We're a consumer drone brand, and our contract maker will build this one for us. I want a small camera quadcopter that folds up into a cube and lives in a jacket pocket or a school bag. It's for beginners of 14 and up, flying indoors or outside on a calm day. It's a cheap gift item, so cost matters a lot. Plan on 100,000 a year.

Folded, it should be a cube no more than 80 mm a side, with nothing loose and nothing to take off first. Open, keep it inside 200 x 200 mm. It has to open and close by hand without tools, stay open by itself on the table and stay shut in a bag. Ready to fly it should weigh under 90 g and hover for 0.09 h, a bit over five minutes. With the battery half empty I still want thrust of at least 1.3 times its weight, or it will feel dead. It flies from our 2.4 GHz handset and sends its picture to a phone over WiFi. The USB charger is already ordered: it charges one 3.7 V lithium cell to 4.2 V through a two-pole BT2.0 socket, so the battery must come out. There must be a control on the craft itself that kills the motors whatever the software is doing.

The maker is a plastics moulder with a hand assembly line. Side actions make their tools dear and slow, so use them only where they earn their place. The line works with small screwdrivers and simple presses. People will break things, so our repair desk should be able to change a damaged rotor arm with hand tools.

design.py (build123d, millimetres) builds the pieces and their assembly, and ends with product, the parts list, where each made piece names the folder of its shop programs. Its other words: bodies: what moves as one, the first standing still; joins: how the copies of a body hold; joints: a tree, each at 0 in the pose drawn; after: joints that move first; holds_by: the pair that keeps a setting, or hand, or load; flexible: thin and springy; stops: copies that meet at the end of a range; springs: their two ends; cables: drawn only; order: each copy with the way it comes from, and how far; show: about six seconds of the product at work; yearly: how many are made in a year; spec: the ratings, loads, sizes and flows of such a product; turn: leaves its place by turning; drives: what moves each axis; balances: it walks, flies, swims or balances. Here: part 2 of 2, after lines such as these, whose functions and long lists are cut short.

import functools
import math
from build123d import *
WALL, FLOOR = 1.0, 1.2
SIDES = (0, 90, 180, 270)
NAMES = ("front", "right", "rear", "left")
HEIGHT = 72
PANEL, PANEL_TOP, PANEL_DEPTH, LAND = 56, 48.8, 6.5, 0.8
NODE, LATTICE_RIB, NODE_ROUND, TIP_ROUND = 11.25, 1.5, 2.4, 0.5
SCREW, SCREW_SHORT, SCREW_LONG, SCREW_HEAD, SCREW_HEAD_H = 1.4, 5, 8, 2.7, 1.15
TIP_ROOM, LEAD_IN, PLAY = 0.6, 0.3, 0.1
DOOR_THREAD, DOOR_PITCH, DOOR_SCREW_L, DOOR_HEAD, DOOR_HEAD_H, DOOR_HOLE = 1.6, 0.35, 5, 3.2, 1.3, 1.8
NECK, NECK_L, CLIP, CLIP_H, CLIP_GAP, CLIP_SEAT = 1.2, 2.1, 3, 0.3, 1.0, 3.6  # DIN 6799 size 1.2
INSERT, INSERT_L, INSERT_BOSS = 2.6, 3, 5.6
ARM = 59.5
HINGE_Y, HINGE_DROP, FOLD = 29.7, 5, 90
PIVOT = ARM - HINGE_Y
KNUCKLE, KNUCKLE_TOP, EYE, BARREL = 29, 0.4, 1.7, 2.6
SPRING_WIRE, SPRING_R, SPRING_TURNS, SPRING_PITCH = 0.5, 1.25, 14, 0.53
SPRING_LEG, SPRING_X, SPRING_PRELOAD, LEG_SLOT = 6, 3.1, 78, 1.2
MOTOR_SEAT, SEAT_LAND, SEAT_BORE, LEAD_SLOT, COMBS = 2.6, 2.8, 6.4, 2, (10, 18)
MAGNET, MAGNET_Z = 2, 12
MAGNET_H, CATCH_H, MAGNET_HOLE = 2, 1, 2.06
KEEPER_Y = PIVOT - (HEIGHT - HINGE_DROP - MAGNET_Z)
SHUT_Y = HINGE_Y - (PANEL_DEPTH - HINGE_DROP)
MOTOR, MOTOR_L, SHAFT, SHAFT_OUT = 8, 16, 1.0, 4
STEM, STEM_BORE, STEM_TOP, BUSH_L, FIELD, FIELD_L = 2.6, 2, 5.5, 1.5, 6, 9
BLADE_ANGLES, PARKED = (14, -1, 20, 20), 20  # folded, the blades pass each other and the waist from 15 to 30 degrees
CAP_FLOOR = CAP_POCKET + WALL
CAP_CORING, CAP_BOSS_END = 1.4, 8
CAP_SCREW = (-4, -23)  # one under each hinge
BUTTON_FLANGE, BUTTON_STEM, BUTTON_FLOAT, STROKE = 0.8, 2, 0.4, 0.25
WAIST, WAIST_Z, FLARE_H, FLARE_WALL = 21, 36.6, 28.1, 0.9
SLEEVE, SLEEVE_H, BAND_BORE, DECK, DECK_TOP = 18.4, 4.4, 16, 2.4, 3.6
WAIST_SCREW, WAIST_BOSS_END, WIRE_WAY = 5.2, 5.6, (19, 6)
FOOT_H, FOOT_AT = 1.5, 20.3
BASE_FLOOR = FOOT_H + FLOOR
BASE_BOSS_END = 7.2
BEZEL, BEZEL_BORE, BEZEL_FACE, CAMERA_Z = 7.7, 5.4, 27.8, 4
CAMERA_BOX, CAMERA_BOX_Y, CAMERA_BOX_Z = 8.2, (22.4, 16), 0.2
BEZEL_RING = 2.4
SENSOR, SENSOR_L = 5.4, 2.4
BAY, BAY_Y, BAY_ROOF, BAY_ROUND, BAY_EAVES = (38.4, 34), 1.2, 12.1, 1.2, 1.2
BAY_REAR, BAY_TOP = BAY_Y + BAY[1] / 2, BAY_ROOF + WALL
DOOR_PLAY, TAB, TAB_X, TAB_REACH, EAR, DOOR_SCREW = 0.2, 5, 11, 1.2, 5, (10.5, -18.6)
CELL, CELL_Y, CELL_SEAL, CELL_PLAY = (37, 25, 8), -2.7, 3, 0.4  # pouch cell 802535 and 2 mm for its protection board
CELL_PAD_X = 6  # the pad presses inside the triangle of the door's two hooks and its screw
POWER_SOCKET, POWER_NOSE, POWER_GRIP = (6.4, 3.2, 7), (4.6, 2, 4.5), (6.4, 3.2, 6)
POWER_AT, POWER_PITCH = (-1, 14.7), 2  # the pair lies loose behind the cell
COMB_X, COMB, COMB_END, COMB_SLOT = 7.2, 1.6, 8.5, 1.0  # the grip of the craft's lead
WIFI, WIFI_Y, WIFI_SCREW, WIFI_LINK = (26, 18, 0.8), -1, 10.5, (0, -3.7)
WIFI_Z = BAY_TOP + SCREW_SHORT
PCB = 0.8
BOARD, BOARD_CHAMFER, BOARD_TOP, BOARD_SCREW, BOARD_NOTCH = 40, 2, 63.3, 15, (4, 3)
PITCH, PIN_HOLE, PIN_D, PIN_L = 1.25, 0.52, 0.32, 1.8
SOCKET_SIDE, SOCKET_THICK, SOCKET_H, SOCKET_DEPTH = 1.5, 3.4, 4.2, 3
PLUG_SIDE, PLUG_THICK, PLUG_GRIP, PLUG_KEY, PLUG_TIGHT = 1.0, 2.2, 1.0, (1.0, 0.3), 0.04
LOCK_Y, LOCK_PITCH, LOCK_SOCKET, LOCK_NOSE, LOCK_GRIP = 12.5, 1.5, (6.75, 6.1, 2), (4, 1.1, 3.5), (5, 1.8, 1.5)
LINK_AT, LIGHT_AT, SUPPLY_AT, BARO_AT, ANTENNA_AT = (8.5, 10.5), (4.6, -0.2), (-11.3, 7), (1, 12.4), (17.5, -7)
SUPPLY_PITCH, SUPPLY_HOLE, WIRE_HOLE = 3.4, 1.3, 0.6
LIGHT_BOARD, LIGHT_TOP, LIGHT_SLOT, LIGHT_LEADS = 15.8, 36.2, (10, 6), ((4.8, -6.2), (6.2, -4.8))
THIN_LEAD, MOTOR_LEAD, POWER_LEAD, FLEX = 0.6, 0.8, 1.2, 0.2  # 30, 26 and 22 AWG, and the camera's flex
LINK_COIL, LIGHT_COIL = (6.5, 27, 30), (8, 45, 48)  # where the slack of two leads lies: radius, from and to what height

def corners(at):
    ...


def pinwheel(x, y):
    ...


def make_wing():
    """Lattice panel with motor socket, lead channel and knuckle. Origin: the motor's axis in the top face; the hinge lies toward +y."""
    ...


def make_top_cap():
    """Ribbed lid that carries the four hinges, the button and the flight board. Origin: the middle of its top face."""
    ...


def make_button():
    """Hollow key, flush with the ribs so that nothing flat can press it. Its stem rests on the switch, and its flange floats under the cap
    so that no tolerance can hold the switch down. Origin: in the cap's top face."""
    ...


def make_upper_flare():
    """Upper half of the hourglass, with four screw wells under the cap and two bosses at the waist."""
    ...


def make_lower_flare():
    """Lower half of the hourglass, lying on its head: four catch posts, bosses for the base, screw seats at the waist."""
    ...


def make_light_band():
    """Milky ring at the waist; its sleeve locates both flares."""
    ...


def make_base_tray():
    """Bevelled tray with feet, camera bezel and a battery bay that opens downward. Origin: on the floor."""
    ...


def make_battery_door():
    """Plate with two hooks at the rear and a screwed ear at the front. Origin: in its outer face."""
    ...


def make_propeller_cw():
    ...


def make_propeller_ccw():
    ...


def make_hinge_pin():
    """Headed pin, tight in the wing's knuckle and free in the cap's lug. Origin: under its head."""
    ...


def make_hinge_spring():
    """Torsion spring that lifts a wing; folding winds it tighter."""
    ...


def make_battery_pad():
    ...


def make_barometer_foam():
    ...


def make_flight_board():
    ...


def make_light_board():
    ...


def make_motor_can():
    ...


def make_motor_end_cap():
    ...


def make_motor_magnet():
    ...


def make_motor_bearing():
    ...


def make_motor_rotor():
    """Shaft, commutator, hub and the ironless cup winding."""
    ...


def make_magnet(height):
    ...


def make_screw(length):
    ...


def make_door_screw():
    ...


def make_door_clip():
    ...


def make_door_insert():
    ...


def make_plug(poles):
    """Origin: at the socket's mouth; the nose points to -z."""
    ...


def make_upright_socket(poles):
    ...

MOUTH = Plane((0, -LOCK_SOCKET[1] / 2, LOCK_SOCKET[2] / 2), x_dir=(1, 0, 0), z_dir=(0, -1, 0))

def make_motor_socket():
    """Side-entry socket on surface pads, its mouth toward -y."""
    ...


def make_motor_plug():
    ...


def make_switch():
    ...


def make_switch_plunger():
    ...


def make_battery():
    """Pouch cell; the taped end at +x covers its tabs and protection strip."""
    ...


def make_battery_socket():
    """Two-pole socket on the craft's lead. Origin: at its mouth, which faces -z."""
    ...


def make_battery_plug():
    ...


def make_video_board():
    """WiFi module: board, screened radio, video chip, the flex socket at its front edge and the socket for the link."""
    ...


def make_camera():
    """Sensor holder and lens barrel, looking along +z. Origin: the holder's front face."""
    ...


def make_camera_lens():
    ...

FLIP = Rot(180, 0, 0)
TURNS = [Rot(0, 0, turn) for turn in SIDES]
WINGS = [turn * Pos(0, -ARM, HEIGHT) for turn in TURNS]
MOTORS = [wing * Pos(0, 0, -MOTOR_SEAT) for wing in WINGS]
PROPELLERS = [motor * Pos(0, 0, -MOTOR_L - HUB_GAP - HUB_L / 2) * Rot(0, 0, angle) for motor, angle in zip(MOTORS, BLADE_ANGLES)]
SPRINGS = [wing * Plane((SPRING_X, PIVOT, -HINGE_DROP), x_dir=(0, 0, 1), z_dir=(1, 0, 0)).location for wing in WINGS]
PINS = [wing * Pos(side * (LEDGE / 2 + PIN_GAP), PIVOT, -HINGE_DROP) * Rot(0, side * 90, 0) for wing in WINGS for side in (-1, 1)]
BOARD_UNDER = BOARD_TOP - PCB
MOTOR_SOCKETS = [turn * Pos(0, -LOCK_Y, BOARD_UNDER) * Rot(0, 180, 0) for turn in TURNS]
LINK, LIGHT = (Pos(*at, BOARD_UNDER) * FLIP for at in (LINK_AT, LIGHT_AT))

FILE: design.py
CAMERA = Pos(0, -CAMERA_BOX_Y[0], CAMERA_Z) * Rot(90, 0, 0)
POWER = Plane((*POWER_AT, BASE_FLOOR + POWER_SOCKET[1] / 2), x_dir=(0, 1, 0), z_dir=(-1, 0, 0)).location
VIDEO = Pos(0, WIFI_Y, WIFI_Z)
VIDEO_LINK = VIDEO * Pos(*WIFI_LINK, WIFI[2] + SOCKET_H)

if __name__ == "__main__":
    wing, pin, spring = make_wing(), make_hinge_pin(), make_hinge_spring()
    keeper, catch = make_magnet(MAGNET_H), make_magnet(CATCH_H)
    can, end_cap, field, bearing, rotor = make_motor_can(), make_motor_end_cap(), make_motor_magnet(), make_motor_bearing(), make_motor_rotor()
    cw, ccw = make_propeller_cw(), make_propeller_ccw()
    screw, long_screw, socket, plug = make_screw(SCREW_SHORT), make_screw(SCREW_LONG), make_motor_socket(), make_motor_plug()
    assembly = Compound(children=[
        Pos(0, 0, HEIGHT) * make_top_cap(),  # Top cap-1
        Pos(0, -NODE, HEIGHT) * Rot(0, 0, 45) * make_button(),  # Button-1
        Pos(0, 0, WAIST_Z) * make_upper_flare(),  # Upper flare-1
        Pos(0, 0, WAIST_Z) * make_light_band(),  # Light band-1
        Pos(0, 0, WAIST_Z) * FLIP * make_lower_flare(),  # Lower flare-1
        Pos(0, 0, 0) * make_base_tray(),  # Base tray-1
        Pos(0, 0, FOOT_H) * make_battery_door(),  # Battery door-1
        *[place * wing for place in WINGS],  # Wing
        *[place * pin for place in PINS],  # Hinge pin
        *[place * spring for place in SPRINGS],  # Hinge spring
        *[place * Pos(0, KEEPER_Y, -PANEL_DEPTH) * keeper for place in WINGS],  # Wing magnet
        *[turn * Pos(0, CATCH_H - SHUT_Y, MAGNET_Z) * Rot(90, 0, 0) * catch for turn in TURNS],  # Catch magnet
        *[place * can for place in MOTORS],  # Motor can
        *[place * end_cap for place in MOTORS],  # Motor end cap
        *[place * field for place in MOTORS],  # Motor magnet
        *[place * Pos(0, 0, z) * bearing for place in MOTORS for z in (-MOTOR_L, -STEM_TOP - BUSH_L)],  # Motor bearing
        *[place * rotor for place in MOTORS],  # Motor rotor
        *[place * cw for place in PROPELLERS[::2]],  # Propeller CW
        *[place * ccw for place in PROPELLERS[1::2]],  # Propeller CCW
        Pos(0, 0, BOARD_UNDER) * make_flight_board(),  # Flight board-1
        Pos(0, -NODE, BOARD_TOP) * make_switch(),  # Switch-1
        Pos(0, -NODE, BOARD_TOP) * make_switch_plunger(),  # Switch plunger-1
        Pos(*BARO_AT, HEIGHT - CAP_FLOOR) * FLIP * make_barometer_foam(),  # Barometer foam-1
        *[place * socket for place in MOTOR_SOCKETS],  # Motor socket
        *[place * MOUTH.location * plug for place in MOTOR_SOCKETS],  # Motor plug
        LINK * make_upright_socket(3),  # Link socket-1
        *[place * make_plug(3) for place in (LINK * Pos(0, 0, SOCKET_H), VIDEO_LINK)],  # Link plug
        LIGHT * make_upright_socket(2),  # Light socket-1
        LIGHT * Pos(0, 0, SOCKET_H) * make_plug(2),  # Light plug-1
        Pos(0, 0, LIGHT_TOP - PCB) * make_light_board(),  # Light board-1
        VIDEO * make_video_board(),  # Video board-1
        CAMERA * make_camera(),  # Camera-1
        CAMERA * make_camera_lens(),  # Camera lens-1
        Pos(0, CELL_Y, BASE_FLOOR) * make_battery(),  # Battery-1
        Pos(CELL_PAD_X, CELL_Y, BAY_ROOF) * FLIP * make_battery_pad(),  # Battery pad-1
        POWER * make_battery_socket(),  # Battery socket-1
        POWER * make_battery_plug(),  # Battery plug-1
        *[Pos(*at, BOARD_UNDER) * FLIP * screw for at in corners(BOARD_SCREW)],  # Board screw
        *[Pos(*at, HEIGHT - CAP_BOSS_END - WALL) * FLIP * screw for at in pinwheel(*CAP_SCREW)],  # Cap screw
        *[Pos(at, at, WAIST_Z - DECK_TOP) * FLIP * long_screw for at in (-WAIST_SCREW, WAIST_SCREW)],  # Waist screw
        *[VIDEO * Pos(side * WIFI_SCREW, 0, WIFI[2]) * screw for side in (-1, 1)],  # Video screw
        *[Pos(*at, BASE_BOSS_END - WALL) * FLIP * screw for at in corners(FOOT_AT)],  # Base screw
        Pos(*DOOR_SCREW, BASE_FLOOR + CLIP_H) * FLIP * make_door_insert(),  # Door insert-1
        Pos(*DOOR_SCREW, FOOT_H) * FLIP * make_door_screw(),  # Door screw-1
        Pos(*DOOR_SCREW, BASE_FLOOR) * make_door_clip(),  # Door clip-1
    ])


def point(place, *at):
    return [round(value, 3) for value in (place * Pos(*at)).position]


def way(place, *toward):
    return [round(b - a, 3) for a, b in zip(point(place, 0, 0, 0), point(place, *toward))]


def cable(d, colour, route, place=Location()):
    return {"d": d, "finish": f"{colour} plastic", "through": [[body, point(place, *at), way(place, *toward)] for body, at, toward in route]}


UP, DOWN, OUT, LEFT, RIGHT = (0, 0, 1), (0, 0, -1), (0, 1, 0), (-1, 0, 0), (1, 0, 0)
PLUG_END = BOARD_UNDER - SOCKET_H - PLUG_GRIP


def motor_lead(k, side, colour):
    """From the motor's rear along the spar, through the hinge's axis and the board's notch, to its plug."""
    wing, x, z = f"{NAMES[k]} wing", side * MOTOR_LEAD / 2, MOTOR_LEAD / 2 - MOTOR_SEAT
    plug_end = (side * LOCK_PITCH / 2, ARM - LOCK_Y - LOCK_SOCKET[1] / 2 - LOCK_GRIP[2], BOARD_UNDER - LOCK_SOCKET[2] / 2 - HEIGHT)
    return cable(MOTOR_LEAD, colour, [(wing, (x, SHAFT, z), OUT), (wing, (x, COMBS[-1] + WALL, z), OUT), (wing, (x, PIVOT - BARREL, -HINGE_DROP), OUT),
                                      ("frame", (x, PIVOT + BARREL, -HINGE_DROP), OUT), ("frame", plug_end, OUT)], WINGS[k])


def fixed(d, colour, *route):
    return cable(d, colour, [("frame", at, toward) for at, toward in route])


def coil(radius, low, high, start, quarters):
    """Slack that lies coiled about the body's axis, anticlockwise from an angle."""
    rise = (high - low) / quarters
    return [(point(Rot(0, 0, start + 90 * k), radius, 0, low + k * rise), way(Rot(0, 0, start + 90 * k), 0, radius * math.pi / 2, rise))
            for k in range(quarters + 1)]


def cell_lead(side, colour):
    """From the cell's taped end into the plug."""
    x, y, z = point(POWER, side * POWER_PITCH / 2, 0, -POWER_GRIP[2])
    tab_x, tab_y = CELL[0] / 2 - CELL_SEAL / 2 + side * POWER_PITCH / 2, CELL_Y + CELL[1] / 2 - WALL
    return fixed(POWER_LEAD, colour, ((tab_x, tab_y, z), OUT), ((tab_x + tab_y - y, y, z), LEFT), ((x, y, z), LEFT))


def supply_lead(side, colour):
    """From the battery socket into the flight board. 37 mm lie folded between socket and comb: the pair comes out with the cell,
    and is parted by its two housings 25 mm clear of the base."""
    x, y, z = point(POWER, side * POWER_PITCH / 2, 0, POWER_SOCKET[2])
    top, step = BAY_ROOF - POWER_LEAD / 2, side * (POWER_LEAD + LEAD_IN) / 2
    bend = (top - z) / 2
    fold = bend + 2 * WALL - BAY[0] / 2
    return fixed(POWER_LEAD, colour, ((x, y, z), LEFT), ((fold, y, z), LEFT), ((fold - bend, y, z + bend), UP), ((fold, y, top), RIGHT),
                 ((COMB_X + COMB / 2, y, top), RIGHT), ((12, y - 1, 16), (0, -0.5, 1)), ((6, 7 + step, 22.5), (-1, -0.6, 0.4)),
                 ((step - 1.5, 1.8 + step, WAIST_Z - 6), UP), ((step - 1.5, 1.8 + step, WAIST_Z + 7), UP),
                 ((SUPPLY_AT[0] + side * SUPPLY_PITCH / 2, SUPPLY_AT[1], BOARD_UNDER), UP))


def link_lead(k, colour):
    """From the plug on the video board to the plug under the flight board. It is 110 mm long, and hangs 50 mm out of the lower flare
    to be plugged into the open base."""
    x, step, (radius, low, high) = (k - 1) * PITCH, (k - 1) * (THIN_LEAD + PLAY), LINK_COIL
    return fixed(THIN_LEAD, colour, (point(VIDEO_LINK, x, 0, PLUG_GRIP), UP), *coil(radius + step, low, high, 0, 6),
                 ((-2, -4 - step, high + 0.5), RIGHT), ((step + 1.5, -1.5 - step, WAIST_Z - 2), UP), ((step + 1.5, -1.5 - step, WAIST_Z + 7), UP),
                 ((LINK_AT[0] + x, LINK_AT[1], PLUG_END), UP))


def light_lead(k, colour):
    """From the light board to its plug. It is 65 mm long, and is plugged in with the upper flare 40 mm off the cap."""
    step, (radius, low, high) = (k - 0.5) * (THIN_LEAD + PLAY), LIGHT_COIL
    return fixed(THIN_LEAD, colour, ((*LIGHT_LEADS[k], LIGHT_TOP), UP), ((*LIGHT_LEADS[k], WAIST_Z + 4), UP), *coil(radius - step, low, high, 0, 3),
                 ((LIGHT_AT[0] + (k - 0.5) * PITCH, LIGHT_AT[1], PLUG_END), UP))


def copies(name, count):
    return [f"{name}-{k + 1}" for k in range(count)]


def motor_case(k):
    return [f"Motor can-{k + 1}", f"Motor end cap-{k + 1}", f"Motor magnet-{k + 1}", f"Motor bearing-{2 * k + 1}", f"Motor bearing-{2 * k + 2}"]


def hinge_pins(k):
    return [f"Hinge pin-{2 * k + 1}", f"Hinge pin-{2 * k + 2}"]


def propeller(k):
    return f"Propeller {('CW', 'CCW')[k % 2]}-{k // 2 + 1}"


def put(names, source, travel):
    return {"put": names, "from": list(source), "travel": travel}


def wing_steps(k):
    """A wing is built aside, slid under its ledge and hung on its first pin. The slack spring is laid on its two seats; one hand presses
    the coil onto the bay's floor, which winds it (4 N), and the other sends the second pin through."""
    n, group = k + 1, f"{NAMES[k]} wing unit"
    return [{"group": group, "steps": [{"put": [f"Wing-{n}"]}, put([f"Wing magnet-{n}"], DOWN, 10), put([*motor_case(k), f"Motor rotor-{n}"], DOWN, 20),
                                       put([propeller(k)], DOWN, 10)]},
            put([f"@{group}"], way(WINGS[k], 0, -1, 0), 15), put([hinge_pins(k)[0]], way(WINGS[k], -1, 0, 0), 20),
            put([f"Hinge spring-{n}"], DOWN, 10), put([hinge_pins(k)[1]], way(WINGS[k], 1, 0, 0), 20)]


def moulded(folder, material="ABS", finish="#222224 plastic"):
    return {"folder": folder, "material": material, "finish": finish}


def bought(name, finish, material, grams):
    return {"bought": name, "finish": finish, "material": material, "grams": grams}


EACH = range(len(SIDES))
MOTOR_NAME = "coreless brushed DC motor 816, reversible, 3.7 V, 17000 rpm/V, 0.42 ohm, 2.5 A, 3.2 A peak, 1 mm shaft"
SWITCH_NAME = "tact switch PTS647SK38 4.5 x 4.5 x 3.8, 2.5 N, 12 V 50 mA"
CAMERA_NAME = "camera module 0.3 MP with lens and flex, 2.8 V"
SHORT_SCREW = {"bought": f"TAPPING {SCREW}x{SCREW_SHORT}"}
PARKING = [PARKED - angle for angle in BLADE_ANGLES]
SENSES = (-1, 1, -1, 1)
# Plus and minus lead by the rotor's sense: the two anticlockwise motors are ordered with their leads changed over at the brushes
LEAD_COLOURS = {-1: ("red", "blue"), 1: ("white", "black")}

product = {
    "name": "Folding cube camera quadcopter",
    "yearly": 100000,
    "balances": True,
    "pieces": {
        "Top cap": moulded("top_cap"),
        "Button": moulded("button", finish="#e6dc28 plastic"),
        "Upper flare": moulded("upper_flare"),
        "Light band": moulded("light_band", "PC", "#cdf2ff plastic"),
        "Lower flare": moulded("lower_flare"),
        "Base tray": moulded("base_tray"),
        "Battery door": moulded("battery_door"),
        "Wing": moulded("wing"),
        "Propeller CW": moulded("propeller_cw", "PP"),
        "Propeller CCW": moulded("propeller_ccw", "PP"),
        "Hinge pin": {"folder": "hinge_pin", "material": "cold-heading steel C10C", "finish": "nickel"},
        "Hinge spring": {"folder": "hinge_spring", "material": "stainless spring steel 301", "finish": "stainless steel", "flexible": True},
        "Flight board": {"folder": "flight_board", "material": "FR4", "finish": "green plastic"},
        "Light board": {"folder": "light_board", "material": "FR4", "finish": "white plastic"},
        "Battery pad": {"folder": "battery_pad", "material": "foam", "finish": "dark grey foam"},
        "Barometer foam": {"folder": "barometer_foam", "material": "foam", "finish": "dark grey foam"},
        "Wing magnet": {"bought": f"MAGNET {MAGNET}x{MAGNET_H}"},
        "Catch magnet": {"bought": f"MAGNET {MAGNET}x{CATCH_H}"},
        "Motor can": bought(MOTOR_NAME, "chrome", "steel", 1.15),
        "Motor end cap": bought(MOTOR_NAME, "white plastic", "PA6", 0.1),
        "Motor magnet": bought(MOTOR_NAME, "nickel", "NdFeB", 1.5),
        "Motor bearing": bought(MOTOR_NAME, "bronze", "sintered bronze", 0.025),
        "Motor rotor": bought(MOTOR_NAME, "copper", "copper", 0.5),
        "Switch": bought(SWITCH_NAME, "steel", "PA6", 0.08),
        "Switch plunger": bought(SWITCH_NAME, "black plastic", "PA6", 0.02),
        "Motor socket": bought("Pico-Lock 504050-0291 side-entry socket, 2 poles, 3.5 A", "white plastic", "PA6", 0.08),
        "Motor plug": bought("Pico-Lock 504051-0201 latching plug, 2 poles, 3.5 A", "white plastic", "PA6", 0.04),
        "Link socket": bought("PicoBlade 53047-0310 upright socket, 3 poles, 1 A", "white plastic", "PA6", 0.08),
        "Link plug": bought("PicoBlade 51021-0300 plug, 3 poles, 1 A", "white plastic", "PA6", 0.05),
        "Light socket": bought("PicoBlade 53047-0210 upright socket, 2 poles, 1 A", "white plastic", "PA6", 0.06),
        "Light plug": bought("PicoBlade 51021-0200 plug, 2 poles, 1 A", "white plastic", "PA6", 0.04),
        "Video board": bought("WiFi video transmitter module 2.4 GHz with its own step-up converter, 2.5 to 4.2 V 1 W", "#14508c plastic", "FR4", 1.6),
        "Camera": bought(CAMERA_NAME, "#242426 plastic", "PC", 0.3),
        "Camera lens": bought(CAMERA_NAME, "clear", "glass", 0.01),
        "Battery": bought("lithium-polymer cell 802535, 3.7 V 550 mAh 25C, with protection board and thermistor, 37 x 25 x 8 overall", "aluminium", "lithium polymer", 13),
        "Battery socket": bought("BT2.0 battery socket, 2 poles, 9 A, 15 A peak", "white plastic", "PA6", 0.25),
        "Battery plug": bought("BT2.0 battery plug, 2 poles, 9 A, 15 A peak", "white plastic", "PA6", 0.2),
        "Board screw": SHORT_SCREW,
        "Cap screw": SHORT_SCREW,
        "Video screw": SHORT_SCREW,
        "Base screw": SHORT_SCREW,
        "Door screw": {**bought(f"captive pan head screw M{DOOR_THREAD} x {DOOR_SCREW_L}, necked, cross recess", "zinc steel", "steel", 0.13),
                       "threads": [{"male": True, "d": DOOR_THREAD, "pitch": DOOR_PITCH, "from": [0, 0, -NECK_L], "to": [0, 0, -DOOR_SCREW_L]}]},
        "Door clip": bought(f"E-clip DIN 6799 size {NECK}", "blackened steel", "spring steel", 0.01),
        "Door insert": {"bought": f"INSERT M{DOOR_THREAD}x{INSERT_L}"},
        "Waist screw": {"bought": f"TAPPING {SCREW}x{SCREW_LONG}"},
    },
    "bodies": {
        "frame": ["Top cap-1"],
        "button": ["Button-1", "Switch plunger-1"],  # the plunger stays behind over the button's free lift
        **{f"{NAMES[k]} wing": [f"Wing-{k + 1}", f"Wing magnet-{k + 1}", *hinge_pins(k), *motor_case(k)] for k in EACH},
        **{f"{NAMES[k]} rotor": [f"Motor rotor-{k + 1}", propeller(k)] for k in EACH},
    },
    "joins": [
        *[[name, f"Wing-{k + 1}", "press"] for k in EACH for name in hinge_pins(k)],  # knurled in the knuckle's outer cheek
        ["Door clip-1", "Door screw-1", "snap"],
        ["Door insert-1", "Base tray-1", "press"],  # knurled and melted in
        # thrust presses motor and propeller onto their seats. The can runs at 85 C, where ABS loses its grip:
        # silicone adhesive in the lead slot (19 mm2, 1 MPa) holds it against a landing's 3.4 N and its torque
        *[[f"Motor can-{k + 1}", f"Wing-{k + 1}", how] for k in EACH for how in ("press", "glue")],
        *[[propeller(k), f"Motor rotor-{k + 1}", "press"] for k in EACH],
        *[[f"Wing magnet-{k + 1}", f"Wing-{k + 1}", "glue"] for k in EACH],
        *[[name, "Lower flare-1", "glue"] for name in copies("Catch magnet", 4)],
        *[[name, "Flight board-1", "solder"] for name in (*copies("Motor socket", 4), "Link socket-1", "Light socket-1", "Switch-1")],
        *[[f"Motor plug-{k + 1}", f"Motor socket-{k + 1}", "press"] for k in EACH],
        ["Link plug-2", "Video board-1", "press"],
        *[[f"{name} plug-1", f"{name} socket-1", "press"] for name in ("Link", "Light", "Battery")],
        ["Camera-1", "Base tray-1", "glue"],
        # both foams are self-adhesive
        ["Battery pad-1", "Base tray-1", "glue"],
        ["Barometer foam-1", "Top cap-1", "glue"],
    ],
    "joints": [
        *[{"name": f"{NAMES[k]} fold", "type": "hinge", "on": "frame", "moves": f"{NAMES[k]} wing", "at": point(WINGS[k], 0, PIVOT, -HINGE_DROP),
           "axis": way(WINGS[k], 1, 0, 0), "range": [0, FOLD], "after": {f"{NAMES[k]} spin": PARKING[k]}} for k in EACH],
        *[{"name": f"{NAMES[k]} spin", "type": "hinge", "on": f"{NAMES[k]} wing", "moves": f"{NAMES[k]} rotor", "at": point(PROPELLERS[k], 0, 0, 0),
           "axis": UP} for k in EACH],
        {"name": "power", "type": "slide", "on": "frame", "moves": "button", "at": [0, -NODE, HEIGHT], "axis": DOWN, "range": [-BUTTON_FLOAT, STROKE],
         "holds_by": ["Switch plunger-1", "Switch-1"]},
    ],
    # The open stop carries 0.35 N of thrust; forced on by hand, a wing's lattice yields at about 10 N; drawing its two pins frees it for a spare.
    "stops": [
        *[{"joint": f"{NAMES[k]} fold", "at": 0, "between": [f"Wing-{k + 1}", "Top cap-1"]} for k in EACH],
        *[{"joint": f"{NAMES[k]} fold", "at": FOLD, "between": [f"Wing magnet-{k + 1}", f"Catch magnet-{k + 1}"]} for k in EACH],
        {"joint": "power", "at": -BUTTON_FLOAT, "between": ["Button-1", "Top cap-1"]},
        {"joint": "power", "at": STROKE, "between": ["Switch plunger-1", "Switch-1"]},
    ],
    # 5.4 N mm a radian, less 7 degrees for the coil's play on its pin: 6.7 N mm open, 3.2 times the wing's weight.
    # Shut it gives 15 N mm, or 0.27 N at the magnets, which hold 1.2 N.
    "springs": [{"copy": f"Hinge spring-{k + 1}", "from": ["frame", point(SPRINGS[k], SPRING_R, -SPRING_LEG, 0)],
                 "to": [f"{NAMES[k]} wing", point(SPRINGS[k], SPRING_R, SPRING_LEG, SPRING_TURNS * SPRING_PITCH)]} for k in EACH],
    # Direct drive, 0.56 N mm an ampere. At 26,500 rpm a propeller takes 1.7 N mm and gives 0.32 N, less a tenth for the lattice above it.
    # Cell, plug, leads, fuse and switch have 70 milliohms, each motor's branch 30. A hover takes 21,500 rpm, 1.1 N mm, 2.15 A a motor,
    # a duty of 0.68 and 6.2 A from the cell. Full duty at half charge (3.85 V, 2.95 V under load) gives 26,400 rpm at 3.1 A: 1.5 times the weight.
    "drives": [{"joint": f"{NAMES[k]} spin", "by": [f"Motor can-{k + 1}", f"Motor rotor-{k + 1}"], "rated": 0.0013, "peak": 0.0017,
                "speed": 26500 * 6, "brake": False} for k in EACH],

    # Rails
    #   VBAT  3.7 V from the cell, 6.2 A in a hover and 13 A at most: BT2.0 pair, 22 AWG supply leads, J7, the 15 A fuse F1 and the main switch Q5
    #   +2V8  2.8 V, 30 mA, from the low-dropout regulator U5 behind the fuse, which holds it at full thrust: controller, sensors, radio
    # Loads and inputs
    #   front, right, rear, left motor, 3.2 A at most: low-side MOSFETs Q1 to Q4, 3 A flyback diodes, sockets J1 to J4, 26 AWG pairs through the hinges;
    #     all four have the switched return on pin 1 (blue or black lead) and VBAT on pin 2 (red or white), so a motor keeps its sense in any socket
    #   shunts R18 to R21 give the controller each motor's current: it keeps it to 3.2 A, and stops all four if one rotor stays blocked for 0.2 s
    #   video board, 0.3 A: J5 and three link leads (VBAT, ground, serial data), plugged at both ends; the camera hangs on its flex
    #   light board, 30 mA from VBAT: Q7, J6 and two light leads
    #   six-axis sensor U2 and barometer U3 on I2C, radio U4 on SPI with a quarter-wave wire; all on the flight board
    #   power and stop button SW1: each press toggles U6, which switches Q5 and U5 and so cuts the motors and all else, whatever the controller does
    #   no brakes, encoders or fans
    "cables": [
        *[motor_lead(k, side, colour) for k in EACH for side, colour in zip((-1, 1), LEAD_COLOURS[SENSES[k]])],
        cell_lead(1, "red"), cell_lead(-1, "black"), supply_lead(1, "red"), supply_lead(-1, "black"),
        *[link_lead(k, colour) for k, colour in enumerate(("red", "black", "yellow"))],
        *[light_lead(k, colour) for k, colour in enumerate(("red", "black"))],
        fixed(FLEX, "#c07a20", ((0, SENSOR_L - CAMERA_BOX_Y[0] + FLEX / 2, CAMERA_Z), UP), ((0, -18.5, BAY_TOP), (0, 1, 2)),
              (point(VIDEO, 0, -WIFI[1] / 2, WIFI[2] + WALL / 2), OUT)),
        # quarter-wave antennas of the radio and the video board
        fixed(THIN_LEAD, "white", ((*ANTENNA_AT, BOARD_UNDER), DOWN), ((12, -13, 58), LEFT), ((-9, -13, 58), LEFT)),
        fixed(THIN_LEAD, "grey", (point(VIDEO, 10, -7, WIFI[2]), UP), ((4, -10, 22), LEFT), ((-10.5, 3, 22), OUT)),
    ],
    # The craft is built on its head: every screw but the video board's goes in from below.
    # The supply and link leads hang from the flight board, and each shell is threaded over them as it goes on. The battery socket
    # then hangs 45 mm out of the lower flare; it drops through the bay's window as the base closes, and its leads are pressed into the comb.
    "order": [
        {"put": ["Top cap-1"]},
        *[step for k in EACH for step in wing_steps(k)],
        put(["Button-1", "Barometer foam-1"], DOWN, 15),
        {"group": "controller", "steps": [{"put": ["Flight board-1"]}, put(["Switch-1", "Switch plunger-1"], UP, 5),
                                          put([*copies("Motor socket", 4), "Link socket-1", "Light socket-1"], DOWN, 5)]},
        put(["@controller"], DOWN, 15),
        put(copies("Board screw", 4), DOWN, 10),
        *[put([f"Motor plug-{k + 1}"], way(WINGS[k], 0, -1, 0), 5) for k in EACH],
        put(["Link plug-1"], DOWN, 10),
        # the light board's plug drops through the deck's slot, and the band's square bore pilots the board
        {"group": "neck", "steps": [{"put": ["Upper flare-1"]}, put(["Light band-1"], DOWN, 10), put(["Light board-1"], DOWN, 10)]},
        put(["Light plug-1"], DOWN, 10),
        put(["@neck"], DOWN, 25),
        put(copies("Cap screw", 4), DOWN, 12),
        {"group": "skirt", "steps": [{"put": ["Lower flare-1"]}, *[put([f"Catch magnet-{k + 1}"], way(WINGS[k], 0, -1, 0), 5) for k in EACH]]},
        put(["@skirt"], DOWN, 15),
        put(copies("Waist screw", 2), DOWN, 35),
        {"group": "base", "steps": [{"put": ["Base tray-1"]}, put(["Door insert-1", "Battery pad-1"], DOWN, 15),
                                    {"put": ["Camera-1", "Camera lens-1"], "path": [[0, BEZEL_RING + PLAY, 0], [0, 0, 20]]},
                                    put(["Video board-1"], UP, 10), put(copies("Video screw", 2), UP, 10), put(["Link plug-2"], UP, 10)]},
        put(["@base"], DOWN, 20),
        put(copies("Base screw", 4), DOWN, 15),
        {"group": "battery pair", "steps": [{"put": ["Battery socket-1"]}, put(["Battery plug-1"], RIGHT, 10)]},
        put(["@battery pair"], DOWN, 15),
        put(["Battery-1"], DOWN, 15),
        {"group": "door", "steps": [{"put": ["Battery door-1"]}, put(["Door screw-1"], DOWN, 10), put(["Door clip-1"], LEFT, 5)]},
        {"put": ["@door"], "turn": {"at": [0, BAY_REAR + FLOOR, BASE_FLOOR], "axis": [1, 0, 0], "angle": 10}, "path": [[0, -2, -0.4], [0, 0, -10]]},
    ],
    "show": [
        {"move": {f"{NAMES[k]} spin": PARKING[k] for k in EACH}, "seconds": 0.3},
        {"move": {f"{name} fold": FOLD for name in NAMES}, "seconds": 1.4},
        {"move": {f"{name} fold": 0 for name in NAMES}, "seconds": 1.1},
        {"move": {"power": STROKE}, "seconds": 0.2},
        {"move": {"power": 0}, "light": True, "seconds": 0.3},
        {"move": {f"{NAMES[k]} spin": SENSES[k] * 2520 for k in EACH}, "seconds": 3, "steady": True},
    ],
    "spec": {
        "size": [175, 175, 75],
        "grams": 79,
        "volts": 3.7,
        "watts": 21,
        "run_hours": 0.09,
        "loads": [{"on": name, "newtons": 0.35, "way": UP} for name in copies("Motor can", 4)],  # full thrust on a fresh cell
    },
}
